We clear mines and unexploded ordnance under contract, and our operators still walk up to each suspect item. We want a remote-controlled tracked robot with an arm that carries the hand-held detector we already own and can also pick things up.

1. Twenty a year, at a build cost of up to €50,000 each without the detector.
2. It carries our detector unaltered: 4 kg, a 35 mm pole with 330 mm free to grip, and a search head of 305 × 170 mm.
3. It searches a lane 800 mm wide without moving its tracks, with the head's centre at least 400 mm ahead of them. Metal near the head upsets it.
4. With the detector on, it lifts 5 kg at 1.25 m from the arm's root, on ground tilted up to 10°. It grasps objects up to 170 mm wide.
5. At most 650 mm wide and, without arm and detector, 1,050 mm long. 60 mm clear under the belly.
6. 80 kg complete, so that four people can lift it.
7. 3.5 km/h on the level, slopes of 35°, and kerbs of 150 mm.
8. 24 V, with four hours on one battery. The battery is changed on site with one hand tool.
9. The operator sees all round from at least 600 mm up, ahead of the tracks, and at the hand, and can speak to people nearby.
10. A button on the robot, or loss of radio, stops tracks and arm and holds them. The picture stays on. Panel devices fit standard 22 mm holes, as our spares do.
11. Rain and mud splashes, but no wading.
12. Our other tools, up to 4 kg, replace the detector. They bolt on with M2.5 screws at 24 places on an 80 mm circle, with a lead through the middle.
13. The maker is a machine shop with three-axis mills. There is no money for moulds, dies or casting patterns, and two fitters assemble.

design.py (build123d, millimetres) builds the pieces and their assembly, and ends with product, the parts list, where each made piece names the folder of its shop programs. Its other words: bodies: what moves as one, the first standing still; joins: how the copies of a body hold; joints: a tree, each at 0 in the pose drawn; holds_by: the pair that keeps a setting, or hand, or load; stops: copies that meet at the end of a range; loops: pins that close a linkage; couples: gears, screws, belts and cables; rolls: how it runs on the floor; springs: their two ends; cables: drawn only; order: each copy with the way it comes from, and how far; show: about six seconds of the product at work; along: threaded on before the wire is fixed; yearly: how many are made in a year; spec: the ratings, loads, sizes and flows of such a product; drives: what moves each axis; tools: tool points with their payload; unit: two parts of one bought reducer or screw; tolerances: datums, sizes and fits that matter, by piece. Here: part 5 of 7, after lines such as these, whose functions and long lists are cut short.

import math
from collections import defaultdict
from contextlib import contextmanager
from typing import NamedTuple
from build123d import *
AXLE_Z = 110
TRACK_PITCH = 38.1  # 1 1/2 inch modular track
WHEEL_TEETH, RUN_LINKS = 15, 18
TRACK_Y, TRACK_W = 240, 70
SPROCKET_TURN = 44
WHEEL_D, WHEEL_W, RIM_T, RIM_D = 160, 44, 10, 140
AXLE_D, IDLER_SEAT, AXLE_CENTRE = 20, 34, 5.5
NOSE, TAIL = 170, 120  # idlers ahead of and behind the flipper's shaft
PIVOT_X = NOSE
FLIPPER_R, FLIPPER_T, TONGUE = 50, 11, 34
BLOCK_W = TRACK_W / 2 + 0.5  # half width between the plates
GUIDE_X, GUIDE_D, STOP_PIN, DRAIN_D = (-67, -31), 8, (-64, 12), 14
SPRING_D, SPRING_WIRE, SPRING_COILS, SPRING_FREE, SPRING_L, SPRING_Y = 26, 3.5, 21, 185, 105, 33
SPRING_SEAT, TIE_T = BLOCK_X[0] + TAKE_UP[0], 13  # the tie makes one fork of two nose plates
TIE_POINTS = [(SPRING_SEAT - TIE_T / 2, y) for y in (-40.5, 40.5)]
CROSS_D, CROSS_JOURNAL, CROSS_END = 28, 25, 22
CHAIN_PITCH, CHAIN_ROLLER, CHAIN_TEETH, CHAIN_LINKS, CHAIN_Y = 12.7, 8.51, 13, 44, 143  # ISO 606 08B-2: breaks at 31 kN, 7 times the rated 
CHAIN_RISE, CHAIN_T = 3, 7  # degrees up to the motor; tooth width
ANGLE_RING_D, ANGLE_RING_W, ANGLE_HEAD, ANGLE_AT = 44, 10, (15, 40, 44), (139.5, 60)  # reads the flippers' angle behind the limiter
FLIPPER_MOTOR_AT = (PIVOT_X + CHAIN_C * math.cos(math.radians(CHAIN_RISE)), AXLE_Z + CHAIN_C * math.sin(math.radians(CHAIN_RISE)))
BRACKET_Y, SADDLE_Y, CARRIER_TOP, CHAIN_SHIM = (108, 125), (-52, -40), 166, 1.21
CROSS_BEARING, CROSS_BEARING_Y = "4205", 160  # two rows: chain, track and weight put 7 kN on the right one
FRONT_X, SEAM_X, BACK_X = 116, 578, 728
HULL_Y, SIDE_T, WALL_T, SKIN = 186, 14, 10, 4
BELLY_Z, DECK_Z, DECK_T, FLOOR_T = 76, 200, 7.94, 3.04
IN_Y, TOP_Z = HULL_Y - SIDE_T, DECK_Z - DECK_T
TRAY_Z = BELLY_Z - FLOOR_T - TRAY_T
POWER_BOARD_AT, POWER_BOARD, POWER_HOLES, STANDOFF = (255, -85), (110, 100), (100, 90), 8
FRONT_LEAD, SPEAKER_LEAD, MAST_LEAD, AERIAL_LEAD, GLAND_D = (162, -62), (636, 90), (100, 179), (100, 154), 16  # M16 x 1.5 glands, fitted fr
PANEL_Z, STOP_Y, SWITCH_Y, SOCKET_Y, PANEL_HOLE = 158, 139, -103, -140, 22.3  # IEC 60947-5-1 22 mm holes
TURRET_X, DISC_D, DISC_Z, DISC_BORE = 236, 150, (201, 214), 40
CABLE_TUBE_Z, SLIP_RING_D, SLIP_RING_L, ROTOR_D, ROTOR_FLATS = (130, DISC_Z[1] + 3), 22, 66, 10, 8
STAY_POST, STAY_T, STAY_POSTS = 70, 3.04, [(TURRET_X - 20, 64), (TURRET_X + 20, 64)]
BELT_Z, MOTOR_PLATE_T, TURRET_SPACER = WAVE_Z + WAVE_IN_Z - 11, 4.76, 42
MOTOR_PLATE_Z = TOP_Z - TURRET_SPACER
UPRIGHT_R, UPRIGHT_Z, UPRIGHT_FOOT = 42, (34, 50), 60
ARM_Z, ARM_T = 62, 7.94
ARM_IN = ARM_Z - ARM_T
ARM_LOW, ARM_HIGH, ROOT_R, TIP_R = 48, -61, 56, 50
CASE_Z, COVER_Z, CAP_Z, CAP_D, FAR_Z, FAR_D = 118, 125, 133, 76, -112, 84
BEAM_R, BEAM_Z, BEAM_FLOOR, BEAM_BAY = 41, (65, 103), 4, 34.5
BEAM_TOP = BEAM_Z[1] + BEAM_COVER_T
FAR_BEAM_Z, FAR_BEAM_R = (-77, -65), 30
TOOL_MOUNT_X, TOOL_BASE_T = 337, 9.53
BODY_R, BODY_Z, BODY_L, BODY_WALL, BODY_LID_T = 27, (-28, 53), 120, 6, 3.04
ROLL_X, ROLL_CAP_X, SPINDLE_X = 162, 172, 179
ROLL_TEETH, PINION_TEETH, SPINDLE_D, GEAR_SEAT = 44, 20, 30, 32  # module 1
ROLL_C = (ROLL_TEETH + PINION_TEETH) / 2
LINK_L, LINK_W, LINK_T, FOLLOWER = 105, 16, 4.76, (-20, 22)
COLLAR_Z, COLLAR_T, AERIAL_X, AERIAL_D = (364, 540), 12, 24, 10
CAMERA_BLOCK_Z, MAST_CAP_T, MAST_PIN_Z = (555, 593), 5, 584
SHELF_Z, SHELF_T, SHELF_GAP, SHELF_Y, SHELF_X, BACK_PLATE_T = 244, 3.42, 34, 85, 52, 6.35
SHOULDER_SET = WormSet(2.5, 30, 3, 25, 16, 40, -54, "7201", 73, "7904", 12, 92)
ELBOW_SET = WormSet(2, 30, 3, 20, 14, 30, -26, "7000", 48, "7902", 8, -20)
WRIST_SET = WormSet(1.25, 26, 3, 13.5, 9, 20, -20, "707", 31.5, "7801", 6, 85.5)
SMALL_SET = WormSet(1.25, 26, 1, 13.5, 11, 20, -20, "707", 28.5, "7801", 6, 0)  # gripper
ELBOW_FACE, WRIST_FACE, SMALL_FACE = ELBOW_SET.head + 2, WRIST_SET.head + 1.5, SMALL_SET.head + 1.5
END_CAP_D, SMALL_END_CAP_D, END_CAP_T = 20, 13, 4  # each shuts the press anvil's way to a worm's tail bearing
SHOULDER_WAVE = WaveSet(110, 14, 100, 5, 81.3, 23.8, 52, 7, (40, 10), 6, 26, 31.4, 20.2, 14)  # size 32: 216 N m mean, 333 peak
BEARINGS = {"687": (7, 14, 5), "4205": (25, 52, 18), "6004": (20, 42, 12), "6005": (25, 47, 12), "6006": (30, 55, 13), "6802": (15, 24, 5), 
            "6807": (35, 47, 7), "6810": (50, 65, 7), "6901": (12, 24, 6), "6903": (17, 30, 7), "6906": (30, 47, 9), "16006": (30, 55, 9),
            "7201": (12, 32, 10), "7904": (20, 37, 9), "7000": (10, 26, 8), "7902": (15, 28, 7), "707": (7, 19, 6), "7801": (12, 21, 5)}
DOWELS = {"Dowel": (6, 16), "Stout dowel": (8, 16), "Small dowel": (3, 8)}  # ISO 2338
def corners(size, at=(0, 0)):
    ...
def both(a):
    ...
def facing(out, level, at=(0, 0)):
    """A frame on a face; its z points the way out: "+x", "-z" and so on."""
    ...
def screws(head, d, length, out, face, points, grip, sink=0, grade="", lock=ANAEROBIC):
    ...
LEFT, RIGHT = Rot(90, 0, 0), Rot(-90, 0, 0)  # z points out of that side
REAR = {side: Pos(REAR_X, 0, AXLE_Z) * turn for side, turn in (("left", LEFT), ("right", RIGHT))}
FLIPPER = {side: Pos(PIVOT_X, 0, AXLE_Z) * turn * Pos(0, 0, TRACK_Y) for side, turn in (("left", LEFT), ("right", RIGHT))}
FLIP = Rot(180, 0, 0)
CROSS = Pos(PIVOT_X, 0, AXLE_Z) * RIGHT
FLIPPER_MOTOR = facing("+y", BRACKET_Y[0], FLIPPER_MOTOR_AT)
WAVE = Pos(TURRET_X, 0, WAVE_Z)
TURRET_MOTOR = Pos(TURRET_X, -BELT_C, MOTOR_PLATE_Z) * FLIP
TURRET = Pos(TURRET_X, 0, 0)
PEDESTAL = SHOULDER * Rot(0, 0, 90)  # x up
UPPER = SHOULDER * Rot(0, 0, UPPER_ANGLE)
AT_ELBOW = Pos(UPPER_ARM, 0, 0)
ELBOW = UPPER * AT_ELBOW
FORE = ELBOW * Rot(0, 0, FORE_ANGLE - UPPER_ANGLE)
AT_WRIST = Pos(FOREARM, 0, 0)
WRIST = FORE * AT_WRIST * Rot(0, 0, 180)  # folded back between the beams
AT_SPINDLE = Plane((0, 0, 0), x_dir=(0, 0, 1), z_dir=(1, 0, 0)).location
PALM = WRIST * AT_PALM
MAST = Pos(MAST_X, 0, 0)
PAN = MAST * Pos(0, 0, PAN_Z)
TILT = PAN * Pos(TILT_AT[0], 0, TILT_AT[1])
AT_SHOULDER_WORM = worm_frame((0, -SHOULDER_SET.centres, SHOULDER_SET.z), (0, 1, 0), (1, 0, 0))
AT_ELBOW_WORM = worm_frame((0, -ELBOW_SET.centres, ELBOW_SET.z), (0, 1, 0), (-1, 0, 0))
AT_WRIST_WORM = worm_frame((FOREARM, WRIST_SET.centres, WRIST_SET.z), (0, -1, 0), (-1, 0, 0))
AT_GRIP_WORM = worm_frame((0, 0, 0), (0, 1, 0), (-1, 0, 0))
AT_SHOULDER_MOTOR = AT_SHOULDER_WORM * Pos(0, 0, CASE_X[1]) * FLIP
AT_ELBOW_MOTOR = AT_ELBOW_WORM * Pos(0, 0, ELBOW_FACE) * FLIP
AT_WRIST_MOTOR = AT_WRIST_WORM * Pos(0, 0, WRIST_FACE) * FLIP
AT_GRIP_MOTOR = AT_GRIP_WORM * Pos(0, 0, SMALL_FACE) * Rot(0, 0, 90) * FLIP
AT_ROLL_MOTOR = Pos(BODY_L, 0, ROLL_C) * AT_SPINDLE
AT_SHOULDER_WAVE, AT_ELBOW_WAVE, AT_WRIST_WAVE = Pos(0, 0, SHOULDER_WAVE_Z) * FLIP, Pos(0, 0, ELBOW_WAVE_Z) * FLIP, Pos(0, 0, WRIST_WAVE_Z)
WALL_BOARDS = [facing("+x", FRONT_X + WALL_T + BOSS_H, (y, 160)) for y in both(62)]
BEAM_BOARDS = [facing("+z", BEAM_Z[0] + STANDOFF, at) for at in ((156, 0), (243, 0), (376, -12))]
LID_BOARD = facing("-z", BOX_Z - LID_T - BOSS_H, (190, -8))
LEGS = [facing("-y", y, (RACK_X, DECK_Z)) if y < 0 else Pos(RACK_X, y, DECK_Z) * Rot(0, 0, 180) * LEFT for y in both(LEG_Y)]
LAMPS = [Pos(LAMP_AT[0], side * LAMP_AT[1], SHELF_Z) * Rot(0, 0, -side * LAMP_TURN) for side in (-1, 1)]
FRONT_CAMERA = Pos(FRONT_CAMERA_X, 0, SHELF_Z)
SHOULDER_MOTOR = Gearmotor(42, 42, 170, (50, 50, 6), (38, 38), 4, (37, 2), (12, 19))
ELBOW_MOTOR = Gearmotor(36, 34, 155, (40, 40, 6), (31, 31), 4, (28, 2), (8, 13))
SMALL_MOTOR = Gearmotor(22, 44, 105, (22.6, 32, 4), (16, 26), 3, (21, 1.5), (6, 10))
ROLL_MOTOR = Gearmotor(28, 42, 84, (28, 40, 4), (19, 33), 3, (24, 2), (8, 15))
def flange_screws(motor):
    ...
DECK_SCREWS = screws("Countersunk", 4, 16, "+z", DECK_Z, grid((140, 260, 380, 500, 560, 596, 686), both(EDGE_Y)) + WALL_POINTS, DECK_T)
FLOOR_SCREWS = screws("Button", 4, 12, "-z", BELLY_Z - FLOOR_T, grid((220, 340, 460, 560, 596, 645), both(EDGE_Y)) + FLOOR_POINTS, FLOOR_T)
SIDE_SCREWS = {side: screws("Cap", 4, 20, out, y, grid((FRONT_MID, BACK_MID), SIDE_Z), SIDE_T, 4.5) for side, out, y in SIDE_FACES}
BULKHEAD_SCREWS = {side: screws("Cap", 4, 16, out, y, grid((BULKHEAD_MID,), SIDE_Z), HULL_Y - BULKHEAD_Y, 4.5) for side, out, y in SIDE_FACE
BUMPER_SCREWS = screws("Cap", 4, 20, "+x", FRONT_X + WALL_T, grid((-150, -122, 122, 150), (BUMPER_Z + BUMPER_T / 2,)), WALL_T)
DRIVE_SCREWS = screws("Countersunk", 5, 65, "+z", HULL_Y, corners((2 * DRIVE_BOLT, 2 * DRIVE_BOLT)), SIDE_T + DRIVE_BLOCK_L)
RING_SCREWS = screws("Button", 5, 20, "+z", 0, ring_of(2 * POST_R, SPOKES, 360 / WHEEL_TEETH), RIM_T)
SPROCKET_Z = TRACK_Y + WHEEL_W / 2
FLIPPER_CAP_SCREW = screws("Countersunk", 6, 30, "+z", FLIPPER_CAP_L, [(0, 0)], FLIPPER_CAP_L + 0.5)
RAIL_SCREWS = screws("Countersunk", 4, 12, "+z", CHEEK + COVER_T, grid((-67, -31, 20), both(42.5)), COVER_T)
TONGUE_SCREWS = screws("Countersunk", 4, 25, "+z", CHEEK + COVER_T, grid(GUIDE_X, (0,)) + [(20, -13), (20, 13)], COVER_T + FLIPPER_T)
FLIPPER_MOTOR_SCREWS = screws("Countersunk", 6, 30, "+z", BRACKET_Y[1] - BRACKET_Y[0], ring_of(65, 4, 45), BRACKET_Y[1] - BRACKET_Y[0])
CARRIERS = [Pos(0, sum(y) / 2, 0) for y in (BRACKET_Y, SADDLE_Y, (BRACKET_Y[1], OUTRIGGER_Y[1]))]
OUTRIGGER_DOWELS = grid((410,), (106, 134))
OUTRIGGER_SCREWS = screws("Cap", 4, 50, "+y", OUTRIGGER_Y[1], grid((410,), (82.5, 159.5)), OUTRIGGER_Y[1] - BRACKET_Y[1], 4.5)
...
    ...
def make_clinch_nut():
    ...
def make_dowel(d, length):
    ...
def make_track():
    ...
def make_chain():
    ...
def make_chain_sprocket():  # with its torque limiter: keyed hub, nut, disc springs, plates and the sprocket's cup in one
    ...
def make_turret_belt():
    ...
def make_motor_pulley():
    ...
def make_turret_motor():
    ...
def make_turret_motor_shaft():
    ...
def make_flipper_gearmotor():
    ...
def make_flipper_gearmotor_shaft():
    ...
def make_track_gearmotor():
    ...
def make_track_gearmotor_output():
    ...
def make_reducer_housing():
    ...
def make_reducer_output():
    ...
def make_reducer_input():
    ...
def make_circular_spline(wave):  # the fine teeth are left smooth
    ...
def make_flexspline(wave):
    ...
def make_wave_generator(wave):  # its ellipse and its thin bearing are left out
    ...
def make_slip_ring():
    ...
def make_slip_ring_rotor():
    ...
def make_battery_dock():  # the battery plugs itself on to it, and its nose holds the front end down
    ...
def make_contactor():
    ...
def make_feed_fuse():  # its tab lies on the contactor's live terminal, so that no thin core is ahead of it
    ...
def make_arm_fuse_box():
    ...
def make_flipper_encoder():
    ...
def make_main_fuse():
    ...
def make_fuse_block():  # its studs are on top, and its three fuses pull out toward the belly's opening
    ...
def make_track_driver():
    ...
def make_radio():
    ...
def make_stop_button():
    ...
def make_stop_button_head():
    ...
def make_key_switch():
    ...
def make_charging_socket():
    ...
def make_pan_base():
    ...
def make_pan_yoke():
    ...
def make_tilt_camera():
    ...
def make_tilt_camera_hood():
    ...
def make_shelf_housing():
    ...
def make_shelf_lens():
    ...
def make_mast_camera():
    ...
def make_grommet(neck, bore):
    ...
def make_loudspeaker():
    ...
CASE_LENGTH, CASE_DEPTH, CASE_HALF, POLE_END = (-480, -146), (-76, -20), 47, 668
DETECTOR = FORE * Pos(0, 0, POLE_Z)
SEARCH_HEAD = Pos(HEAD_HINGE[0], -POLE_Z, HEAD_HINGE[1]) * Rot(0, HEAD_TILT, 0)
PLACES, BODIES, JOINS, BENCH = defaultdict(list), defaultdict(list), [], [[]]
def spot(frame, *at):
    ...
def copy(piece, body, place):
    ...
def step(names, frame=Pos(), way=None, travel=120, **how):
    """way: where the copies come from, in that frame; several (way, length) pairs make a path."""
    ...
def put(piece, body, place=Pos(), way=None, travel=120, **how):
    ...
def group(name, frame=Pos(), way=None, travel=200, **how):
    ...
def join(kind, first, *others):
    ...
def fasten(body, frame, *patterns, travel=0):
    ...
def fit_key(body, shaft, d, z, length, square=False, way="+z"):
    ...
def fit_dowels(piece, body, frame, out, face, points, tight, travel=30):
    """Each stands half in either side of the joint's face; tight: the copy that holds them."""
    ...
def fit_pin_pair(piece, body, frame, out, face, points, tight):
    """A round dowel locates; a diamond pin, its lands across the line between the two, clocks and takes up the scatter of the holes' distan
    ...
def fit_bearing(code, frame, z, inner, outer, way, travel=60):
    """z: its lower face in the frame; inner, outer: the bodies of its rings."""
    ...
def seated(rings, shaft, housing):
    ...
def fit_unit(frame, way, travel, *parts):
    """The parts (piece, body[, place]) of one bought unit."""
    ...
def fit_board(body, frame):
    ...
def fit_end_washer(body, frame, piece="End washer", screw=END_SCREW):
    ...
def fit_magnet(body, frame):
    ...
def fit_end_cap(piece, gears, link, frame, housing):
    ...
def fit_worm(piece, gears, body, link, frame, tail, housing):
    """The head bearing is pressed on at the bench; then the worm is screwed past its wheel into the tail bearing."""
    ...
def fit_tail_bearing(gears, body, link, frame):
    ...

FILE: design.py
def fit_gearmotor(piece, motor, link, body, frame, shaft=None, leave=None):
    fit_unit(frame, [("-z", 14), (leave, 60)] if leave else "-z", 60, (piece, link), (piece + " shaft", body, shaft or frame))
    fasten(link, frame, flange_screws(motor), travel=motor.length + 25 if leave else 0)


JACK = CROSS * Pos(FLIPPER_MOTOR_AT[0] - PIVOT_X, AXLE_Z - FLIPPER_MOTOR_AT[1]) * Rot(0, 0, 180)


def fit_flipper_drive():
    bracket = put("Flipper motor bracket", "hull")
    fit_unit(FLIPPER_MOTOR, "-z", 80, ("Flipper gearmotor", "hull"), ("Flipper gearmotor shaft", "flipper motor", JACK * Pos(0, 0, BRACKET_Y[0])))
    fasten("hull", FLIPPER_MOTOR, FLIPPER_MOTOR_SCREWS)
    put("Flipper motor saddle", "hull", way="-y")
    fit_pin_pair("Stout dowel", "hull", Pos(), "+y", BRACKET_Y[1], OUTRIGGER_DOWELS, bracket)
    with group("driving sprocket", JACK, "+z", 80):
        sprocket = put("Driving sprocket", "flipper motor", JACK)
        near, far = [fit_bearing("6906", JACK, span[0], "flipper motor", "hull", way, 20) for (_, span), way in zip(JACK_JOURNALS, ("-z", "+z"))]
    seated(near, sprocket, bracket)
    seated(far, sprocket, put("Flipper outrigger", "hull", way="+y"))
    fasten("hull", Pos(), OUTRIGGER_SCREWS)
    step([copy("Chain shim", "hull", place) for place in CARRIERS], way="+x")
    put("Bulkhead", "hull", way="+x")
    fasten("hull", Pos(), CARRIER_SCREWS)


def fit_hull():
    # The plates' joints and the outer screws, but for the battery hatch's, are bedded in sealant, against splashes only; the sealant is no piece here
    put("Floor", "hull")
    for at in TRAY_POINTS:
        join("press", put("Clinch nut", "hull", Pos(*at, BELLY_Z), "+z", 20), "Floor-1")
    for piece, frame, pattern in (("Contactor", Pos(), CONTACTOR_SCREWS), ("Feed fuse", Pos(), FEED_FUSE_SCREW), ("Main fuse", Pos(), FUSE_SCREWS), ("Flipper encoder", Pos(), ANGLE_SCREWS),
                                  ("Fuse block", Pos(), FUSE_BLOCK_SCREWS), *[("Battery rail", frame, BATTERY_RAIL_SCREWS) for frame in RAILS]):
        put(piece, "hull", frame, "+z")
        fasten("hull", frame, pattern)
    with group("front wall", way="+z"):
        put("Front wall", "hull")
        put("Bumper", "hull", way="-x")
        fasten("hull", Pos(), BUMPER_SCREWS)
        for frame in WALL_BOARDS:
            fit_board("hull", frame)
    with group("flipper drive", way="+z"):
        fit_flipper_drive()
    fasten("hull", Pos(), BRACKET_FOOT_SCREWS)
    put("Battery dock", "hull", way="+z")
    fasten("hull", Pos(), DOCK_SCREWS)
    with group("flipper shaft", way="+z"):
        put("Flipper shaft", "flippers", CROSS)
        join("glue", put("Flipper encoder ring", "flippers", CROSS * Pos(0, 0, ANGLE_AT[1] - ANGLE_RING_W / 2), "+z", 240), "Flipper shaft-1")  # retaining compound
        fit_key("flippers", CROSS, *CHAIN_KEY)
        put("Chain sprocket", "flippers", CROSS * Pos(0, 0, CHAIN_Y), "+z", 210)
        put("Chain spacer", "flippers", CROSS, "+z", 160)
    put("Chain", "hull", CROSS * Pos(0, 0, CHAIN_Y) * Rot(0, 0, -CHAIN_RISE), in_place="wound")  # laid on open, closed by its connecting link
    with group("rear wall", way="+z"):
        put("Rear wall", "hull")
        for pieces, y in ((("Stop button", "Stop button head"), STOP_Y), (("Key switch",), SWITCH_Y), (("Charging socket",), SOCKET_Y)):
            frame = facing("+x", BACK_X, (y, PANEL_Z))
            fit_unit(frame, "+z", 60, *[(piece, "hull") for piece in pieces])
            put("Panel nut", "hull", frame * Pos(0, 0, -SKIN - 6), "-z", 40)
        for at in (MAST_LEAD, AERIAL_LEAD):
            put("Cable gland", "hull", facing("-x", BACK_X - WALL_T, at), "+z", 30)
    for side, frame in REAR.items():
        body, turning = side + " sprocket", frame * Rot(0, 0, SPROCKET_TURN if side == "left" else -SPROCKET_TURN)
        with group(side + " track drive", frame, "+z", 300):
            shaft = put("Sprocket shaft", body, turning)
            rings = [fit_bearing("6005", frame, z, body, "hull", way, 140) for z, way in ((DRIVE_COLLAR[0] - 12.2, "-z"), (DRIVE_COLLAR[1], "+z"))]
            block = put("Drive block", "hull", frame, "-z")
            for pair in rings:
                seated(pair, shaft, block)
            fit_key(body, turning, AXLE_D, DRIVE_KEY_Z, SHORT_KEY)
            fit_unit(frame, "-z", 80, ("Track gearmotor", "hull"), ("Track gearmotor output", body, turning))
            plate = put(side.title() + " rear side", "hull", way="-y" if side == "left" else "+y", travel=140)
            join("press", put("Shaft seal", "hull", frame * Pos(0, 0, HULL_Y) * FLIP, "-z"), plate)
            fasten("hull", frame, DRIVE_SCREWS)
        with group(side + " front side", frame, "+z", 140):
            plate, across = put(side.title() + " front side", "hull"), FLIPPER[side] * Pos(0, 0, -TRACK_Y)
            seated(fit_bearing(CROSS_BEARING, across, CROSS_BEARING_Y, "flippers", "hull", "-z"), "Flipper shaft-1", plate)
            join("press", put("Shaft seal", "hull", across * Pos(0, 0, HULL_Y) * FLIP, "-z"), plate)
        fasten("hull", Pos(), SIDE_SCREWS[side], BULKHEAD_SCREWS[side])
    fasten("hull", Pos(), FLOOR_SCREWS)


def fit_deck():
    with group("deck", way="+z"):
        put("Deck", "hull")
        for at in (FRONT_LEAD, SPEAKER_LEAD):
            put("Cable gland", "hull", facing("-z", TOP_Z, at), "+z", 30)
        fit_unit(WAVE, "-z", 80, ("Reducer housing", "hull"), ("Reducer output", "turret"), ("Reducer input", "turret pulley"))
        fasten("hull", WAVE, WAVE_SCREWS)
        put("Turret pulley", "turret pulley", WAVE, "-z")
        fasten("turret pulley", WAVE, PULLEY_SCREWS)
        step([copy("Motor spacer", "hull", Pos(*at, MOTOR_PLATE_Z)) for at in PLATE_POSTS], way="-z")
        with group("turret motor", way="-z"):
            put("Turret motor plate", "hull")
            _, shaft = fit_unit(TURRET_MOTOR, "-z", 60, ("Turret motor", "hull"), ("Turret motor shaft", "turret motor"))
            fasten("hull", TURRET_MOTOR, TURRET_MOTOR_SCREWS)
            join("glue", put("Motor pulley", "turret motor", TURRET_MOTOR, "+z", 40), shaft)  # keyed, and kept on by retaining compound
        fasten("hull", Pos(), PLATE_SCREWS)
        put("Turret belt", "hull", Pos(TURRET_X, 0, BELT_Z) * Rot(0, 0, -90), in_place="wound")  # slipped over both pulleys with the motor slid in
        step([copy("Stay post", "hull", Pos(*at, STAY_Z)) for at in STAY_POSTS], way="-z")
        fasten("hull", Pos(), STAY_TOP_SCREWS)
        put("Slip ring stay", "hull", way="-z")
        fasten("hull", Pos(), STAY_SCREWS)
        for piece, frame, pattern in (("Track driver", DRIVERS[0], DRIVER_SCREWS), ("Track driver", DRIVERS[1], DRIVER_SCREWS), ("Radio", RADIO, RADIO_SCREWS)):
            put(piece, "hull", frame, "-z")
            fasten("hull", frame, pattern)
        for frame in LEGS:
            put("Rack leg", "hull", frame, "+y")
            fasten("hull", frame, LEG_FOOT_SCREWS)
    fasten("hull", Pos(), DECK_SCREWS)


IDLERS = {"nose": -NOSE, "tail": TAIL}


def idler_turn(x):
    """Degrees by which an idler at x stands turned, its posts between the horns of both runs."""
    links = (x / TRACK_PITCH + 0.25) % 0.5 - 0.25
    return SPROCKET_TURN + (x / TRACK_PITCH - links / 2 * (x > 0)) * 360 / WHEEL_TEETH


def fit_wheel(piece, body, frame):
    wheel = put(piece, body, frame)
    put("Wheel ring", body, frame, "-z")
    fasten(body, frame, RING_SCREWS)
    return wheel


SPRINGS = []


def fit_take_up(fork, frame):
    """A bar clamp across tie and block holds the springs in until the plates are on."""
    for y in both(SPRING_Y):
        place = frame * facing("+x", SPRING_SEAT, (y, 0))
        SPRINGS.append({"copy": put("Take-up spring", "flippers", place, "-z"), "from": [fork, spot(place)], "to": ["flippers", spot(place, 0, 0, SPRING_L)]})
    with group(fork, frame, "-x", 100):
        tie = put("Fork tie", fork, frame)
        return [fit_pin_pair("Dowel", fork, face, "+z", BLOCK_W + 0.1, TIE_POINTS, tie) for face in (frame * FLIP, frame)]


def fit_running_gear(side):
    frame, sense, carriers = FLIPPER[side], 1 if side == "left" else -1, {"nose": side + " take-up", "tail": "flippers"}
    fit_key("flippers", CROSS, CROSS_END, -sense * TRACK_Y, CROSS_KEY)
    with group(side + " flipper", frame, "+z"):
        block = put("Flipper block", "flippers", frame)
        dowels, axles = fit_take_up(carriers["nose"], frame), {}
        for end, x in IDLERS.items():
            body, axle = f"{side} {end} idler", frame * Pos(x, 0) * Rot(0, 0, sense * idler_turn(PIVOT_X + x)) * FLIP
            with group(body, frame, "+z"):
                wheel = fit_wheel("Idler wheel", body, axle * Pos(0, 0, WHEEL_W / 2))
                axles[end] = put("Idler axle", body, axle, "+z")
                join("press", axles[end], wheel)
        for cheek, face, dowel in zip(("inner", "outer"), (frame * FLIP, frame), dowels):
            fit_dowels("Dowel", "flippers", face, "+z", BLOCK_W, [STOP_PIN], block)
            for end, x in IDLERS.items():
                with group(f"{side} {cheek} {end} plate", face, "+z"):
                    plate = put(f"Flipper {end} plate", carriers[end], face)
                    seated(fit_bearing("16006", face * Pos(x, 0), BLOCK_W, f"{side} {end} idler", carriers[end], "-z"), axles[end], plate)
                if end == "nose":
                    join("press", plate, dowel)
            for x in GUIDE_X:
                put("Guide bush", "flippers", face * Pos(x, 0, BLOCK_W), "+z", 30)
            put("Flipper cover", "flippers", face, "+z")
            fasten("flippers", face, RAIL_SCREWS, TONGUE_SCREWS)
    fit_end_washer("flippers", frame * Pos(0, 0, BLOCK_W), "Flipper cap", FLIPPER_CAP_SCREW)
    body, turning = side + " sprocket", REAR[side] * Rot(0, 0, sense * SPROCKET_TURN)
    fit_key(body, turning, AXLE_D, SPROCKET_KEY_Z, SHORT_KEY)
    with group(body, turning, "+z"):
        fit_wheel("Sprocket wheel", body, turning * Pos(0, 0, SPROCKET_Z))
    fit_end_washer(body, turning * Pos(0, 0, SPROCKET_SEAT[1]))
    put("Track", "hull", Pos(0, -sense * TRACK_Y, AXLE_Z) * LEFT, in_place="wound")


def fit_barrel():
    """The shoulder's strain wave set in its housing, and the two bearings that carry the arm."""
    barrel = put("Pedestal barrel", "turret", PEDESTAL)
    near = fit_bearing("6810", PEDESTAL, UPRIGHT_Z[0] - BARREL_BEARING, "upper arm", "turret", "+z")
    with group("shoulder flexspline", UPPER, "-z", 80):
        join("press", put("Shoulder flexspline", "upper arm", UPPER * AT_SHOULDER_WAVE), put("Flexspline ring", "upper arm", UPPER, "-z", 60))
    put("Shoulder circular spline", "turret", PEDESTAL * AT_SHOULDER_WAVE, "+z", 40)
    put("Shoulder wave generator", "shoulder wheel", SHOULDER_WHEEL * AT_SHOULDER_WAVE, "+z", 40)
    cap = put("Barrel cap", "turret", PEDESTAL, "-z", 40)
    fasten("turret", PEDESTAL, SPLINE_SCREWS)
    return (near, barrel), (fit_bearing("6810", PEDESTAL, BARREL_END, "upper arm", "turret", "-z"), cap)


def fit_turret():
    with group("pedestal", way="+z"):
        disc, tube = put("Turret disc", "turret", TURRET), put("Cable tube", "turret", TURRET, "+z")
        join("press", disc, tube)
        join("glue", fit_unit(TURRET * Pos(0, 0, CABLE_TUBE_Z[0]), "-z", 90, ("Slip ring", "turret"), ("Slip ring rotor", "hull"))[0], tube)
        put("Conduit elbow", "turret", TURRET * Pos(0, 0, CABLE_TUBE_Z[1]) * Rot(0, 0, 180), "+z", 30)
        for frame in (PEDESTAL, PEDESTAL * FLIP):
            fit_pin_pair("Stout dowel", "turret", frame, "+x", -UPRIGHT_L, UPRIGHT_DOWELS, disc)
            put("Pedestal upright", "turret", frame, "+x")
            fasten("turret", frame, UPRIGHT_SCREWS)
    fasten("turret", TURRET, DISC_SCREWS)
    with group("barrel", PEDESTAL, "+x"):
        seats = fit_barrel()
    fasten("turret", PEDESTAL, BARREL_SCREWS.at(Pos(), FLIP))
    # Both dowels carry the shoulder's torque, so both are round: once the screws are tight, a reamer goes through upright and barrel together
    fit_dowels("Stout dowel", "turret", PEDESTAL, "+z", UPRIGHT_Z[0], BARREL_DOWELS, "Pedestal upright-1")
    return seats


SHOULDER_WORM, ELBOW_WORM = UPPER * AT_SHOULDER_WORM, ELBOW * AT_ELBOW_WORM
SHOULDER_WHEEL, ELBOW_WHEEL, WRIST_WHEEL = UPPER * Rot(0, 0, -90), ELBOW * Rot(0, 0, -90), FORE * AT_WRIST * Rot(0, 0, 90)  # a gap faces the worm


def fit_elbow_sleeve():
    tube = put("Elbow sleeve", "elbow wheel", ELBOW_WHEEL)
    for z, way in ((SLEEVE_Z[0], "-z"), (SLEEVE_Z[1] - BEARINGS["6804"][2], "+z")):
        seated(fit_bearing("6804", ELBOW, z, "forearm", "elbow wheel", way), "Elbow shaft-1", tube)
    wheel = ELBOW_WHEEL * Pos(0, 0, ELBOW_SET.z)
    join("glue", put("Elbow worm wheel", "elbow wheel", wheel, "-z", 60), tube)  # retaining compound, and a set screw
    fasten("elbow wheel", wheel, WHEEL_SET_SCREW)
    put("Elbow wave generator", "elbow wheel", ELBOW_WHEEL * AT_ELBOW_WAVE, "-z", 30)
    fasten("elbow wheel", ELBOW_WHEEL, GENERATOR_SCREWS)


def fit_elbow():
    barrel = put("Elbow barrel", "upper arm", ELBOW)
    near = fit_bearing("6006", ELBOW, ELBOW_BEARINGS[1], "forearm", "upper arm", "-z")
    shaft = put("Elbow shaft", "forearm", FORE, "-z")
    seated(near, shaft, barrel)
    put("Elbow flexspline", "forearm", FORE * AT_ELBOW_WAVE, "+z", 130)
    fasten("forearm", FORE, ELBOW_BOSS_SCREWS)
    put("Elbow circular spline", "upper arm", ELBOW * AT_ELBOW_WAVE, "+z")
    fasten("upper arm", ELBOW, ELBOW_SPLINE_SCREWS)
    put("Long elbow spacer", "forearm", FORE, "-z")
    with group("elbow sleeve", ELBOW, "-z", 110):
        fit_elbow_sleeve()
    with group("elbow case", ELBOW, "-z", 110):
        case = put("Elbow case", "upper arm", ELBOW)
        seated(fit_bearing("6004", ELBOW, -ELBOW_LIP, "forearm", "upper arm", "+z", 80), shaft, case)
        tail = fit_tail_bearing(ELBOW_SET, "elbow worm", "upper arm", ELBOW_WORM)
    fit_worm("Elbow worm", ELBOW_SET, "elbow worm", "upper arm", ELBOW_WORM, tail, case)
    fit_end_cap("End cap", ELBOW_SET, "upper arm", ELBOW_WORM, case)
    fit_gearmotor("Elbow gearmotor", ELBOW_MOTOR, "upper arm", "elbow worm", ELBOW * AT_ELBOW_MOTOR)


CONDUIT_ENDS = [UPPER * facing("-y", ARM_HIGH, at) for at in CONDUIT_HOLES]


def fit_trunnion():
    shaft = put("Shoulder shaft", "shoulder wheel", SHOULDER_WHEEL)
    low = fit_bearing("6802", UPPER, INPUT_BEARINGS[0], "shoulder wheel", "upper arm", "+z", 100)
    trunnion = put("Shoulder trunnion", "upper arm", UPPER, "+z")
    for rings in (low, fit_bearing("6802", UPPER, INPUT_BEARINGS[1], "shoulder wheel", "upper arm", "+z")):
        seated(rings, shaft, trunnion)
    for key in SHOULDER_KEYS:
        fit_key("shoulder wheel", SHOULDER_WHEEL, *key)
    return trunnion


def fit_upper_arm(near, far):
    # The lids over the arm's boards have gaskets. Its other cases, boxes and lids are bedded in sealant
    with group("upper arm", UPPER, "+x"):
        plate = put("Left arm plate", "upper arm", UPPER)
        fit_dowels("Dowel", "upper arm", UPPER, "+z", ARM_Z, [CASE_DOWEL], plate)
        fit_dowels("Dowel", "upper arm", ELBOW, "-z", ARM_IN, [ELBOW_DOWEL], plate)
        put("Medium grommet", "upper arm", UPPER * facing("+z", ARM_Z, BOX_LEAD), "+z", 20)
        put("Arm fuse box", "upper arm", UPPER, "-z", 40)
        fasten("upper arm", UPPER, ARM_FUSE_SCREWS)
        with group("elbow", ELBOW, "-z", 240):
            fit_elbow()
        with group("upper web", UPPER, "-y"):
            put("Upper web", "upper arm", UPPER)
            for piece, frame in zip(("Conduit fitting", "Conduit fitting", "Conduit elbow"), CONDUIT_ENDS):
                put(piece, "upper arm", frame, "+z", 30)
        put("Lower web", "upper arm", UPPER, "+y")
        fasten("upper arm", UPPER, WEB_SCREWS, ELBOW_SCREWS.at(AT_ELBOW))
        put("Right arm plate", "upper arm", UPPER, "-z")
        fasten("upper arm", UPPER, FAR_WEB_SCREWS, FAR_ELBOW_SCREWS.at(AT_ELBOW))
        put("Grommet", "upper arm", UPPER * facing("-z", -ARM_Z, LOOP_LEAD), "+z", 20)
    with group("shoulder case", UPPER, "+z"):
        case = put("Shoulder case", "upper arm", UPPER)
        tail = fit_tail_bearing(SHOULDER_SET, "shoulder worm", "upper arm", SHOULDER_WORM)
    with group("trunnion", UPPER, "+z"):
        seated(near[0], fit_trunnion(), near[1])
    fasten("upper arm", UPPER, CASE_SCREWS, TRUNNION_SCREWS)
    fit_end_washer("shoulder wheel", SHOULDER_WHEEL * Pos(0, 0, GENERATOR_END) * FLIP, "Small washer", SMALL_END_SCREW)
    seated(far[0], put("Shoulder bearing cup", "upper arm", UPPER, "-z"), far[1])
    fasten("upper arm", UPPER, FAR_SCREWS)
    put("Shoulder worm wheel", "shoulder wheel", SHOULDER_WHEEL * Pos(0, 0, SHOULDER_SET.z), "+z")
    fit_magnet("shoulder wheel", SHOULDER_WHEEL * Pos(0, 0, SHOULDER_END))
    fit_worm("Shoulder worm", SHOULDER_SET, "shoulder worm", "upper arm", SHOULDER_WORM, tail, case)
    put("Worm cap", "upper arm", UPPER, "-x", 20)  # until now the anvil backs the tail bearing here
    fasten("upper arm", UPPER, WORM_CAP_SCREWS)
    fit_gearmotor("Shoulder gearmotor", SHOULDER_MOTOR, "upper arm", "shoulder worm", UPPER * AT_SHOULDER_MOTOR)
    put("Grease lid", "upper arm", UPPER, "-y")
    fasten("upper arm", UPPER, GREASE_LID_SCREWS)
    put("Shoulder cover", "upper arm", UPPER, "+z")
    fasten("upper arm", UPPER, COVER_SCREWS)
    with group("shoulder cap", UPPER, "+z"):
        put("Shoulder cap", "upper arm", UPPER)
        put("Joint encoder", "upper arm", UPPER * Pos(0, 0, COVER_Z), "-z")
        fasten("upper arm", UPPER * Pos(0, 0, COVER_Z), ENCODER_SCREWS)
    fasten("upper arm", UPPER, CAP_SCREWS)
    join("glue", put("Arm box", "upper arm", UPPER, "+z"), put("Arm box gasket", "upper arm", UPPER, "+z", 20))
    with group("arm box lid", UPPER, "+z"):
        put("Arm box lid", "upper arm", UPPER)
        fit_board("upper arm", UPPER * LID_BOARD)
    fasten("upper arm", UPPER, BOX_SCREWS)
    put("Arm box end", "upper arm", UPPER, "+z")
    fasten("upper arm", UPPER, BOX_END_SCREWS)
    put("Plug cover", "upper arm", UPPER, "-z", 40)
    fasten("upper arm", UPPER, PLUG_COVER_SCREWS)


JAWS = {"upper": (PALM, -90), "lower": (PALM * FLIP, 0)}  # frame, and the turn that meshes its wheel with the worm
GRIP_WORM, ROLL_AXIS = PALM * AT_GRIP_WORM, WRIST * AT_SPINDLE
PINION = WRIST * Pos(0, 0, ROLL_C) * AT_SPINDLE * Rot(0, 0, 180 / PINION_TEETH)
GUIDE_AT = (FOLLOWER[0], GRIP_Y + FOLLOWER[1])


def fit_links(piece, body, root):
    for frame in (root, root * FLIP):
        put(piece, body, frame, "+z", 40)
        fasten(body, frame, PIN_SCREW.at(Pos(), Pos(LINK_L, 0)))

def fit_palm():
    palm = put("Palm", "hand", PALM)
    tail = fit_tail_bearing(SMALL_SET, "grip worm", "hand", GRIP_WORM)
    for jaw, (frame, turn) in JAWS.items():
        pin = frame * Pos(0, GRIP_Y) * Rot(0, 0, turn)
        with group(jaw + " drive pin", pin, "+z"):
            put("Drive pin", jaw + " crank", pin)
            fit_key(jaw + " crank", pin, *GRIP_KEY)
            put("Small worm wheel", jaw + " crank", pin, "+z")
        for face in (pin, pin * FLIP):
            join("press", put("Palm bush", "hand", face, "+z", 40), palm)
    fit_worm("Small worm", SMALL_SET, "grip worm", "hand", GRIP_WORM, tail, palm)
    fit_end_cap("Small end cap", SMALL_SET, "hand", GRIP_WORM, palm)
    fit_gearmotor("Grip gearmotor", SMALL_MOTOR, "hand", "grip worm", PALM * AT_GRIP_MOTOR, GRIP_WORM * Pos(0, 0, SMALL_FACE) * FLIP)


def fit_fingers():
    for jaw, (frame, _) in JAWS.items():
        crank, guide = frame * Pos(0, GRIP_Y), frame * Pos(*GUIDE_AT)
        put("Link pin", jaw + " guide", guide, "+z", 60)
        with group(jaw + " finger", frame, "+x"):
            finger = put("Finger", jaw + " finger", crank * Pos(LINK_L, 0))
            join("glue", put("Finger pad", jaw + " finger", crank * Pos(LINK_L, 0), "-y"), finger)
            for body, root in ((jaw + " crank", crank), (jaw + " guide", guide)):
                put("Link pin", body, root * Pos(LINK_L, 0), "+z", 60)
        fit_links("Drive link", jaw + " crank", crank)
        fit_links("Guide link", jaw + " guide", guide)


def fit_clips(piece, body, frame, pattern):
    for place in pattern.places:
        put(piece, body, frame * place, "+z", 30)
    fasten(body, frame, pattern)


def fit_wrist_link():
    spindle = put("Roll spindle", "hand", ROLL_AXIS)
    fit_dowels("Small dowel", "hand", ROLL_AXIS, "+z", SPINDLE_X, [SPINDLE_DOWEL], spindle)
    with group("roll cap", WRIST, "-x"):
        cap = put("Roll cap", "wrist", WRIST)
        seated(fit_bearing("6807", ROLL_AXIS, ROLL_X, "hand", "wrist", "-z"), spindle, cap)
        (near_code, near_x), (far_code, far_x) = PINION_BEARINGS
        far = fit_bearing(far_code, PINION, far_x, "roll pinion", "wrist", "-z")
        fit_pin_pair("Small dowel", "wrist", WRIST, "-x", ROLL_X, ROLL_DOWELS, cap)
    join("press", put("Roll gear", "hand", ROLL_AXIS, "-z"), spindle)
    with group("roll housing", WRIST, "-x"):
        housing = put("Roll housing", "wrist", WRIST)
        seated(fit_bearing("6806", ROLL_AXIS, ROLL_BEARING_X, "hand", "wrist", "+z"), spindle, housing)
        near = fit_bearing(near_code, PINION, near_x, "roll pinion", "wrist", "-z")
        pinion = put("Roll pinion", "roll pinion", PINION, "+z", 60)
        seated(near, pinion, housing)
        fit_gearmotor("Roll gearmotor", ROLL_MOTOR, "wrist", "roll pinion", WRIST * AT_ROLL_MOTOR, PINION * Pos(0, 0, BODY_L))
    seated(far, pinion, cap)
    put("Wrist body", "wrist", WRIST, "-x", 160)
    fasten("wrist", WRIST, ROLL_SCREWS)
    with group("palm", WRIST, "+x", 130):
        fit_palm()
    fasten("hand", ROLL_AXIS, SPINDLE_SCREWS)
    fit_fingers()
    with group("wrist lid", WRIST, "-y"):
        put("Wrist lid", "wrist", WRIST)
        put("Grommet", "wrist", WRIST * facing("-y", LID_Y_OUT, LID_LEAD), "+z", 20)
    fasten("wrist", WRIST, BODY_LID_SCREWS)
    for piece, pattern in (("Junction box", JUNCTION_SCREWS), ("Wrist camera", WRIST_CAMERA_SCREWS)):
        put(piece, "wrist", WRIST, "-y")
        fasten("wrist", WRIST, pattern)
    for piece, at in zip(JUNCTION_GROMMETS, JUNCTION_LEADS):
        put(piece, "wrist", WRIST * facing("+x", 34, at), "+z", 20)
    fit_clips("Small cable clip", "wrist", WRIST, BODY_CLIP_SCREW)


WRIST_WORM = FORE * AT_WRIST_WORM


def fit_wrist_case():
    case = put("Wrist case", "forearm", FORE)
    tail = fit_tail_bearing(WRIST_SET, "wrist worm", "forearm", WRIST_WORM)
    low = fit_bearing("6901", WRIST, WRIST_INPUT[0], "wrist wheel", "forearm", "+z")
    with group("wrist generator", WRIST, "-z", 60):
        shaft = put("Wrist wheel shaft", "wrist wheel", WRIST_WHEEL)
        put("Wrist wave generator", "wrist wheel", WRIST_WHEEL * AT_WRIST_WAVE, "-z", 30)
        fasten("wrist wheel", WRIST_WHEEL, GENERATOR_END_SCREW, GENERATOR_SET_SCREW.at(AT_WRIST_WAVE))
    seated(low, shaft, case)
    fit_key("wrist wheel", WRIST_WHEEL, *WRIST_WHEEL_KEY, way=[("+z", 4.5), ("+x", 40)])
    put("Wrist worm wheel", "wrist wheel", WRIST_WHEEL * Pos(0, 0, WRIST_SET.z), "+z")
    with group("wrist bush", WRIST, "+z", 40):
        bush = put("Wrist bush", "forearm", WRIST)
        seated(fit_bearing("6901", WRIST, WRIST_INPUT[1], "wrist wheel", "forearm", "-z"), shaft, bush)
    join("press", bush, case)
    fit_magnet("wrist wheel", WRIST_WHEEL * Pos(0, 0, WRIST_END))
    fit_worm("Wrist worm", WRIST_SET, "wrist worm", "forearm", WRIST_WORM, tail, case)
    fit_end_cap("Small end cap", WRIST_SET, "forearm", WRIST_WORM, case)
    with group("wrist nose", WRIST, "-z", 40):
        nose = put("Wrist nose", "forearm", FORE * AT_WRIST)
        near = fit_bearing("6903", WRIST, WRIST_BEARING, "wrist", "forearm", "+z")
        seated(near, put("Wrist shaft", "wrist", WRIST, "+z", 160), nose)
        put("Wrist flexspline", "wrist", WRIST * AT_WRIST_WAVE, "+z", 40)
        fasten("wrist", WRIST, WRIST_BOSS_SCREWS)
        put("Wrist circular spline", "forearm", FORE * AT_WRIST * AT_WRIST_WAVE, "+z", 30)
    fasten("forearm", FORE * AT_WRIST, NOSE_SCREWS)


def fit_forearm():
    put("Short elbow spacer", "forearm", FORE, "-z", 40)
    for key in ELBOW_KEYS:
        fit_key("forearm", FORE, *key)
    with group("forearm beam", FORE, "+z"):
        beam = put("Forearm beam", "forearm", FORE)
        for piece, at in zip(GROMMETS, BEAM_LEADS):
            put(piece, "forearm", FORE * facing("-z", BEAM_Z[0], at), "+z", 20)
        for place in BEAM_STANDOFFS:
            join("press", put("Standoff", "forearm", FORE * place, "-z", 20), beam)
        with group("wrist case", FORE, "+x"):
            fit_wrist_case()
        fasten("forearm", FORE, WRIST_CASE_SCREWS)
        fit_gearmotor("Wrist gearmotor", SMALL_MOTOR, "forearm", "wrist worm", FORE * AT_WRIST_MOTOR, WRIST_WORM * Pos(0, 0, WRIST_FACE) * FLIP, "-y")
        for frame in BEAM_BOARDS:
            fit_board("forearm", FORE * frame)
    fit_end_washer("forearm", FORE * Pos(0, 0, HUB_TOP))
    put("Short wrist spacer", "wrist", WRIST, "-z")
    fit_key("wrist", WRIST, *BODY_KEY)
    with group("wrist link", WRIST, "-z"):
        fit_wrist_link()
    put("Long wrist spacer", "wrist", WRIST * Pos(0, 0, BODY_Z[0]) * FLIP, "+z", 60)
    with group("strut", FORE, "-z", 60):
        strut = put("Forearm strut", "forearm", FORE)
        _, outer = fit_bearing("6903", WRIST, FAR_BEAM_Z[0], "wrist", "forearm", "-z")
        join("press", outer, strut)  # the inner ring slides onto the wrist shaft, whose end screw clamps it: no press force goes through the strain wave set
        fit_clips("Cable clip", "forearm", FORE, CLIP_SCREWS)
        fit_clips("Small cable clip", "forearm", FORE, INNER_CLIP_SCREWS)
    fit_end_washer("forearm", FORE * Pos(0, 0, FAR_BEAM_Z[0]) * FLIP, screw=STRUT_END_SCREW)
    fit_end_washer("wrist", WRIST * Pos(0, 0, FAR_BEAM_Z[0]) * FLIP, "Small washer", SMALL_END_SCREW)
    join("glue", beam, put("Seam bar", "forearm", FORE, "+z", 20), put("Forearm gasket", "forearm", FORE, "+z", 20))
    put("Forearm cover", "forearm", FORE, "+z")
    put("Small grommet", "forearm", FORE * Pos(TOOL_MOUNT_X, 0, BEAM_TOP), "+z", 20)
    fasten("forearm", FORE, BEAM_COVER_SCREWS, SEAM_SCREWS)
    with group("wrist cover", FORE, "+z"):
        put("Wrist cover", "forearm", FORE)
        put("Joint encoder", "forearm", FORE * WRIST_ENCODER, "-z")
        fasten("forearm", FORE * WRIST_ENCODER, ENCODER_SCREWS)
    fasten("forearm", FORE, WRIST_COVER_SCREWS)
    for piece, frame, pattern in (("Tool base", FORE, TOOL_BASE_SCREWS), ("Tool mount", FORE * TOOL_MOUNT, TOOL_CUP_SCREWS), ("Clamp base", FORE, CLAMP_BASE_SCREWS)):
        put(piece, "forearm", frame, "+z")
        fasten("forearm", frame, pattern)


def fit_detector():
    parts = {"Detector pole": DETECTOR * AT_SPINDLE, "Detector housing": DETECTOR, "Detector hinge": DETECTOR * Pos(0, 0, CASE_HALF), "Head yoke": DETECTOR, "Search head": SEARCH_HEAD}
    pole, *_ = fit_unit(DETECTOR, "+z", 200, *[(piece, "forearm", place) for piece, place in parts.items()])
    join("clamp", pole, "Clamp base-1", put("Clamp cap", "forearm", FORE, "+z"))
    fasten("forearm", FORE, CLAMP_SCREWS)


COLLAR_SCREW = screws("Set", 4, 10, "-y", -25, [(0, COLLAR_T / 2)], 0)
MAST_CAMERA = MAST * facing("-x", -20, (0, sum(CAMERA_BLOCK_Z) / 2))


def fit_mast():
    put("Mast bracket", "hull", way="+z")
    fasten("hull", Pos(), MAST_BRACKET_SCREWS)
    with group("mast", way="+z"):
        tube = put("Mast tube", "hull", MAST)
        foot = put("Mast foot", "hull", MAST, "-z")
        join("weld", tube, foot)
        for turn in range(0, 360, 90):
            join("weld", put("Mast gusset", "hull", MAST * Rot(0, 0, turn), "+x"), tube, foot)
    fasten("hull", MAST, FOOT_SCREWS)
    collars = []
    for z in COLLAR_Z:
        collars.append(put("Mast collar", "hull", MAST * Pos(0, 0, z), "+z", 300))
        fasten("hull", MAST * Pos(0, 0, z), COLLAR_SCREW)
    join("glue", put("Aerial", "hull", MAST * Pos(AERIAL_X, 0, COLLAR_Z[0]), "+z", 260), *collars)
    block = put("Mast camera block", "hull", MAST, "+z")
    join("glue", put("Mast camera", "hull", MAST_CAMERA, "+z"), block)
    with group("camera head", way="+z"):
        put("Mast cap", "hull", MAST)
        fit_unit(PAN, "+z", 120, ("Pan base", "hull"), ("Pan yoke", "pan"), ("Tilt camera", "tilt", TILT), ("Tilt camera hood", "tilt", TILT))
        fasten("hull", MAST, PAN_SCREWS)
    fasten("hull", MAST, MAST_PIN_SCREW)
    with group("rack", way="+z", travel=100):
        put("Rack top", "hull")
        put("Loudspeaker", "hull", SPEAKER, "-z")
        fasten("hull", SPEAKER, SPEAKER_SCREWS)
    fasten("hull", Pos(), LEG_TOP_SCREWS.at(*LEGS))


def fit_front_bracket():
    put("Camera back plate", "hull", way="-x")
    fasten("hull", Pos(), BACK_PLATE_SCREWS)
    with group("shelves", way="-x"):
        put("Upper shelf", "hull")
        for piece, frame in (("Front camera", FRONT_CAMERA), ("Lamp", LAMPS[0]), ("Lamp", LAMPS[1])):
            fit_unit(frame, "-z", 60, (piece, "hull"), (piece + " lens", "hull"))
            if piece == "Lamp":
                put("Lamp plate", "hull", frame, "+z", 20)
            fasten("hull", frame, LAMP_SCREWS if piece == "Lamp" else EYE_SCREWS)
        step([copy("Shelf post", "hull", Pos(*at, SHELF_Z - SHELF_GAP)) for at in SHELF_POSTS], way="-z")
        fasten("hull", Pos(), POST_TOP_SCREWS)
        put("Lower shelf", "hull", way="-z")
        fasten("hull", Pos(), POST_FOOT_SCREWS)
    fasten("hull", Pos(), SHELF_SCREWS)


def fit_tray():
    with group("service tray", way="-z", travel=60):
        tray = put("Service tray", "hull")
        for at in corners(POWER_HOLES, POWER_BOARD_AT):
            join("press", put("Standoff", "hull", Pos(*at, TRAY_Z), "-z", 20), tray)
        join("glue", put("Tray gasket", "hull", way="+z", travel=20), tray)
        put("Power board", "hull", Pos(*POWER_BOARD_AT, POWER_BOARD_Z), "+z")
        fasten("hull", Pos(), POWER_BOARD_SCREWS)
        put("Computer", "hull", way="+z")
        fasten("hull", Pos(), COMPUTER_SCREWS)
    fasten("hull", Pos(), TRAY_SCREWS)


def fit_battery():
    with group("battery", way="+x", travel=320):
        hatch = put("Battery hatch", "hull")
        put("Battery handle", "hull", way="+x", travel=40)
        fasten("hull", Pos(), HANDLE_SCREWS)
        join("glue", put("Hatch gasket", "hull", way="-x", travel=20), hatch)
        put("Battery", "hull", way="-x", travel=40)
        fasten("hull", Pos(), BATTERY_SCREWS)
    fasten("hull", Pos(), DOOR_SCREWS)


fit_hull()
fit_deck()
fit_running_gear("left")
fit_running_gear("right")
fit_front_bracket()
fit_mast()
fit_upper_arm(*fit_turret())
fit_forearm()
fit_detector()
fit_tray()
fit_battery()


def fitted(piece, shape):
    return [place * shape for place in PLACES[piece]]


if __name__ == "__main__":
    assembly = Compound(children=[
        *fitted("Floor", make_floor()),  # Floor
        *fitted("Battery rail", make_battery_rail()),  # Battery rail
        *fitted("Front wall", make_front_wall()),  # Front wall
        *fitted("Bumper", make_bumper()),  # Bumper
        *fitted("Joint board", make_joint_board()),  # Joint board
        *fitted("Flipper motor bracket", make_flipper_motor_bracket()),  # Flipper motor bracket
        *fitted("Flipper motor saddle", make_flipper_motor_saddle()),  # Flipper motor saddle
        *fitted("Driving sprocket", make_driving_sprocket()),  # Driving sprocket
        *fitted("Flipper outrigger", make_flipper_outrigger()),  # Flipper outrigger
        *fitted("Chain shim", make_chain_shim()),  # Chain shim
        *fitted("Bulkhead", make_bulkhead()),  # Bulkhead
        *fitted("Flipper shaft", make_flipper_shaft()),  # Flipper shaft
        *fitted("Chain spacer", make_chain_spacer()),  # Chain spacer
        *fitted("Rear wall", make_rear_wall()),  # Rear wall
        *fitted("Sprocket shaft", make_sprocket_shaft()),  # Sprocket shaft
        *fitted("Drive block", make_drive_block()),  # Drive block
        *fitted("Left rear side", make_left_rear_side()),  # Left rear side
        *fitted("Left front side", make_left_front_side()),  # Left front side
        *fitted("Right rear side", make_right_rear_side()),  # Right rear side
        *fitted("Right front side", make_right_front_side()),  # Right front side
        *fitted("Deck", make_deck()),  # Deck
        *fitted("Turret pulley", make_turret_pulley()),  # Turret pulley
        *fitted("Turret motor plate", make_turret_motor_plate()),  # Turret motor plate
        *fitted("Slip ring stay", make_slip_ring_stay()),  # Slip ring stay
        *fitted("Rack leg", make_rack_leg()),  # Rack leg
        *fitted("Flipper block", make_flipper_block()),  # Flipper block
        *fitted("Idler wheel", make_idler_wheel()),  # Idler wheel
        *fitted("Wheel ring", make_wheel_ring()),  # Wheel ring
        *fitted("Idler axle", make_idler_axle()),  # Idler axle
        *fitted("Flipper nose plate", make_flipper_nose_plate()),  # Flipper nose plate
        *fitted("Fork tie", make_fork_tie()),  # Fork tie
        *fitted("Flipper tail plate", make_flipper_tail_plate()),  # Flipper tail plate
        *fitted("Take-up spring", make_take_up_spring()),  # Take-up spring
        *fitted("Flipper cover", make_flipper_cover()),  # Flipper cover
        *fitted("Flipper cap", make_flipper_cap()),  # Flipper cap
        *fitted("Sprocket wheel", make_sprocket_wheel()),  # Sprocket wheel
        *fitted("End washer", make_end_washer()),  # End washer
        *fitted("Camera back plate", make_camera_back_plate()),  # Camera back plate
        *fitted("Upper shelf", make_upper_shelf()),  # Upper shelf
        *fitted("Lamp plate", make_lamp_plate()),  # Lamp plate
        *fitted("Lower shelf", make_lower_shelf()),  # Lower shelf
        *fitted("Mast bracket", make_mast_bracket()),  # Mast bracket
        *fitted("Mast tube", make_mast_tube()),  # Mast tube
        *fitted("Mast foot", make_mast_foot()),  # Mast foot
        *fitted("Mast gusset", make_mast_gusset()),  # Mast gusset
        *fitted("Mast collar", make_mast_collar()),  # Mast collar
        *fitted("Mast camera block", make_mast_camera_block()),  # Mast camera block
        *fitted("Mast cap", make_mast_cap()),  # Mast cap
        *fitted("Rack top", make_rack_top()),  # Rack top
        *fitted("Turret disc", make_turret_disc()),  # Turret disc
        *fitted("Cable tube", make_cable_tube()),  # Cable tube
        *fitted("Pedestal upright", make_pedestal_upright()),  # Pedestal upright
        *fitted("Pedestal barrel", make_pedestal_barrel()),  # Pedestal barrel
        *fitted("Flexspline ring", make_flexspline_ring()),  # Flexspline ring
        *fitted("Barrel cap", make_barrel_cap()),  # Barrel cap
        *fitted("Left arm plate", make_left_arm_plate()),  # Left arm plate
        *fitted("Elbow barrel", make_elbow_barrel()),  # Elbow barrel
        *fitted("Elbow shaft", make_elbow_shaft()),  # Elbow shaft
        *fitted("Long elbow spacer", make_long_elbow_spacer()),  # Long elbow spacer
        *fitted("Elbow sleeve", make_elbow_sleeve()),  # Elbow sleeve
        *fitted("Elbow case", make_elbow_case()),  # Elbow case
        *fitted("Elbow worm", make_elbow_worm()),  # Elbow worm
        *fitted("Upper web", make_upper_web()),  # Upper web
        *fitted("Lower web", make_lower_web()),  # Lower web
        *fitted("Right arm plate", make_right_arm_plate()),  # Right arm plate
        *fitted("Shoulder case", make_shoulder_case()),  # Shoulder case
        *fitted("Worm cap", make_worm_cap()),  # Worm cap
        *fitted("Shoulder shaft", make_shoulder_shaft()),  # Shoulder shaft
        *fitted("Shoulder trunnion", make_shoulder_trunnion()),  # Shoulder trunnion
        *fitted("Small washer", make_small_washer()),  # Small washer
        *fitted("Shoulder bearing cup", make_shoulder_bearing_cup()),  # Shoulder bearing cup
        *fitted("Shoulder worm", make_shoulder_worm()),  # Shoulder worm
        *fitted("Grease lid", make_grease_lid()),  # Grease lid
        *fitted("Shoulder cover", make_shoulder_cover()),  # Shoulder cover
        *fitted("Shoulder cap", make_shoulder_cap()),  # Shoulder cap
        *fitted("Arm box", make_arm_box()),  # Arm box
        *fitted("Arm box gasket", make_arm_box_gasket()),  # Arm box gasket
        *fitted("Arm box lid", make_arm_box_lid()),  # Arm box lid
        *fitted("Arm box end", make_arm_box_end()),  # Arm box end
        *fitted("Plug cover", make_plug_cover()),  # Plug cover
        *fitted("Short elbow spacer", make_short_elbow_spacer()),  # Short elbow spacer
        *fitted("Forearm beam", make_forearm_beam()),  # Forearm beam
        *fitted("Wrist case", make_wrist_case()),  # Wrist case
        *fitted("Wrist wheel shaft", make_wrist_wheel_shaft()),  # Wrist wheel shaft
        *fitted("Wrist bush", make_wrist_bush()),  # Wrist bush
        *fitted("Wrist worm", make_wrist_worm()),  # Wrist worm
        *fitted("Wrist nose", make_wrist_nose()),  # Wrist nose
        *fitted("Wrist shaft", make_wrist_shaft()),  # Wrist shaft
        *fitted("Short wrist spacer", make_short_wrist_spacer()),  # Short wrist spacer
        *fitted("Roll spindle", make_roll_spindle()),  # Roll spindle
        *fitted("Roll cap", make_roll_cap()),  # Roll cap
        *fitted("Roll gear", make_roll_gear()),  # Roll gear
        *fitted("Roll housing", make_roll_housing()),  # Roll housing
        *fitted("Roll pinion", make_roll_pinion()),  # Roll pinion
        *fitted("Wrist body", make_wrist_body()),  # Wrist body
        *fitted("Palm", make_palm()),  # Palm
        *fitted("Drive pin", make_drive_pin()),  # Drive pin
        *fitted("Palm bush", make_palm_bush()),  # Palm bush
        *fitted("Small worm", make_small_worm()),  # Small worm
        *fitted("Link pin", make_link_pin()),  # Link pin
        *fitted("Finger", make_finger()),  # Finger
        *fitted("Finger pad", make_finger_pad()),  # Finger pad
        *fitted("Drive link", make_drive_link()),  # Drive link
        *fitted("Guide link", make_guide_link()),  # Guide link
        *fitted("Wrist lid", make_wrist_lid()),  # Wrist lid
        *fitted("Junction box", make_junction_box()),  # Junction box
        *fitted("Long wrist spacer", make_long_wrist_spacer()),  # Long wrist spacer
        *fitted("Forearm strut", make_forearm_strut()),  # Forearm strut
        *fitted("Seam bar", make_seam_bar()),  # Seam bar
        *fitted("Forearm gasket", make_forearm_gasket()),  # Forearm gasket
        *fitted("Forearm cover", make_forearm_cover()),  # Forearm cover
        *fitted("Wrist cover", make_wrist_cover()),  # Wrist cover

        *fitted("Tool base", make_tool_base()),  # Tool base
        *fitted("Tool mount", make_tool_mount()),  # Tool mount
        *fitted("Clamp base", make_clamp_base()),  # Clamp base
        *fitted("Clamp cap", make_clamp_cap()),  # Clamp cap
        *fitted("Service tray", make_service_tray()),  # Service tray
        *fitted("Tray gasket", make_tray_gasket()),  # Tray gasket
        *fitted("Power board", make_power_board()),  # Power board
        *fitted("Battery hatch", make_battery_hatch()),  # Battery hatch
        *fitted("Hatch gasket", make_hatch_gasket()),  # Hatch gasket
        *fitted("Clinch nut", make_clinch_nut()),  # Clinch nut
        *fitted("Contactor", make_contactor()),  # Contactor
        *fitted("Main fuse", make_main_fuse()),  # Main fuse
        *fitted("Fuse block", make_fuse_block()),  # Fuse block
        *fitted("Feed fuse", make_feed_fuse()),  # Feed fuse
        *fitted("Arm fuse box", make_arm_fuse_box()),  # Arm fuse box
        *fitted("Flipper encoder", make_flipper_encoder()),  # Flipper encoder
        *fitted("Flipper encoder ring", sleeve(ANGLE_RING_D, CROSS_D + 0.05, ANGLE_RING_W)),  # Flipper encoder ring
        *fitted("Flipper gearmotor", make_flipper_gearmotor()),  # Flipper gearmotor
        *fitted("Flipper gearmotor shaft", make_flipper_gearmotor_shaft()),  # Flipper gearmotor shaft
        *fitted("Stout dowel", make_dowel(*DOWELS["Stout dowel"])),  # Stout dowel
        *fitted("Battery dock", make_battery_dock()),  # Battery dock
        *fitted("Chain sprocket", make_chain_sprocket()),  # Chain sprocket
        *fitted("Chain", make_chain()),  # Chain
        *fitted("Stop button", make_stop_button()),  # Stop button
        *fitted("Stop button head", make_stop_button_head()),  # Stop button head
        *fitted("Panel nut", sleeve(29, 22, 6)),  # Panel nut
        *fitted("Key switch", make_key_switch()),  # Key switch
        *fitted("Charging socket", make_charging_socket()),  # Charging socket
        *fitted("Cable gland", make_cable_gland()),  # Cable gland
        *fitted("Track gearmotor", make_track_gearmotor()),  # Track gearmotor
        *fitted("Track gearmotor output", make_track_gearmotor_output()),  # Track gearmotor output
        *fitted("Shaft seal", make_shaft_seal()),  # Shaft seal
        *fitted("End cap", make_end_cap(END_CAP_D)),  # End cap
        *fitted("Small end cap", make_end_cap(SMALL_END_CAP_D)),  # Small end cap
        *fitted("Reducer housing", make_reducer_housing()),  # Reducer housing
        *fitted("Reducer output", make_reducer_output()),  # Reducer output
        *fitted("Reducer input", make_reducer_input()),  # Reducer input
        *fitted("Motor spacer", sleeve(8, 4.3, TURRET_SPACER)),  # Motor spacer
        *fitted("Turret motor", make_turret_motor()),  # Turret motor
        *fitted("Turret motor shaft", make_turret_motor_shaft()),  # Turret motor shaft
        *fitted("Motor pulley", make_motor_pulley()),  # Motor pulley
        *fitted("Turret belt", make_turret_belt()),  # Turret belt
        *fitted("Stay post", make_stay_post()),  # Stay post
        *fitted("Track driver", make_track_driver()),  # Track driver
        *fitted("Radio", make_radio()),  # Radio
        *fitted("Guide bush", sleeve(GUIDE_D, 4.3, FLIPPER_T)),  # Guide bush
        *fitted("Track", make_track()),  # Track
        *fitted("Front camera", make_shelf_housing()),  # Front camera
        *fitted("Front camera lens", make_shelf_lens()),  # Front camera lens
        *fitted("Lamp", make_shelf_housing()),  # Lamp
        *fitted("Lamp lens", make_shelf_lens()),  # Lamp lens
        *fitted("Shelf post", sleeve(6, 3, SHELF_GAP)),  # Shelf post
        *fitted("Aerial", sleeve(AERIAL_D - 0.1, 0, COLLAR_Z[1] + COLLAR_T - COLLAR_Z[0])),  # Aerial
        *fitted("Mast camera", make_mast_camera()),  # Mast camera
        *fitted("Pan base", make_pan_base()),  # Pan base
        *fitted("Pan yoke", make_pan_yoke()),  # Pan yoke
        *fitted("Tilt camera", make_tilt_camera()),  # Tilt camera
        *fitted("Tilt camera hood", make_tilt_camera_hood()),  # Tilt camera hood
        *fitted("Loudspeaker", make_loudspeaker()),  # Loudspeaker
        *fitted("Slip ring", make_slip_ring()),  # Slip ring
        *fitted("Slip ring rotor", make_slip_ring_rotor()),  # Slip ring rotor
        *fitted("Conduit elbow", make_conduit_elbow()),  # Conduit elbow
        *fitted("Shoulder flexspline", make_flexspline(SHOULDER_WAVE)),  # Shoulder flexspline
        *fitted("Shoulder circular spline", make_circular_spline(SHOULDER_WAVE)),  # Shoulder circular spline
        *fitted("Shoulder wave generator", make_wave_generator(SHOULDER_WAVE)),  # Shoulder wave generator
        *fitted("Dowel", make_dowel(*DOWELS["Dowel"])),  # Dowel
        *fitted("Grommet", make_grommet(*GROMMETS["Grommet"])),  # Grommet
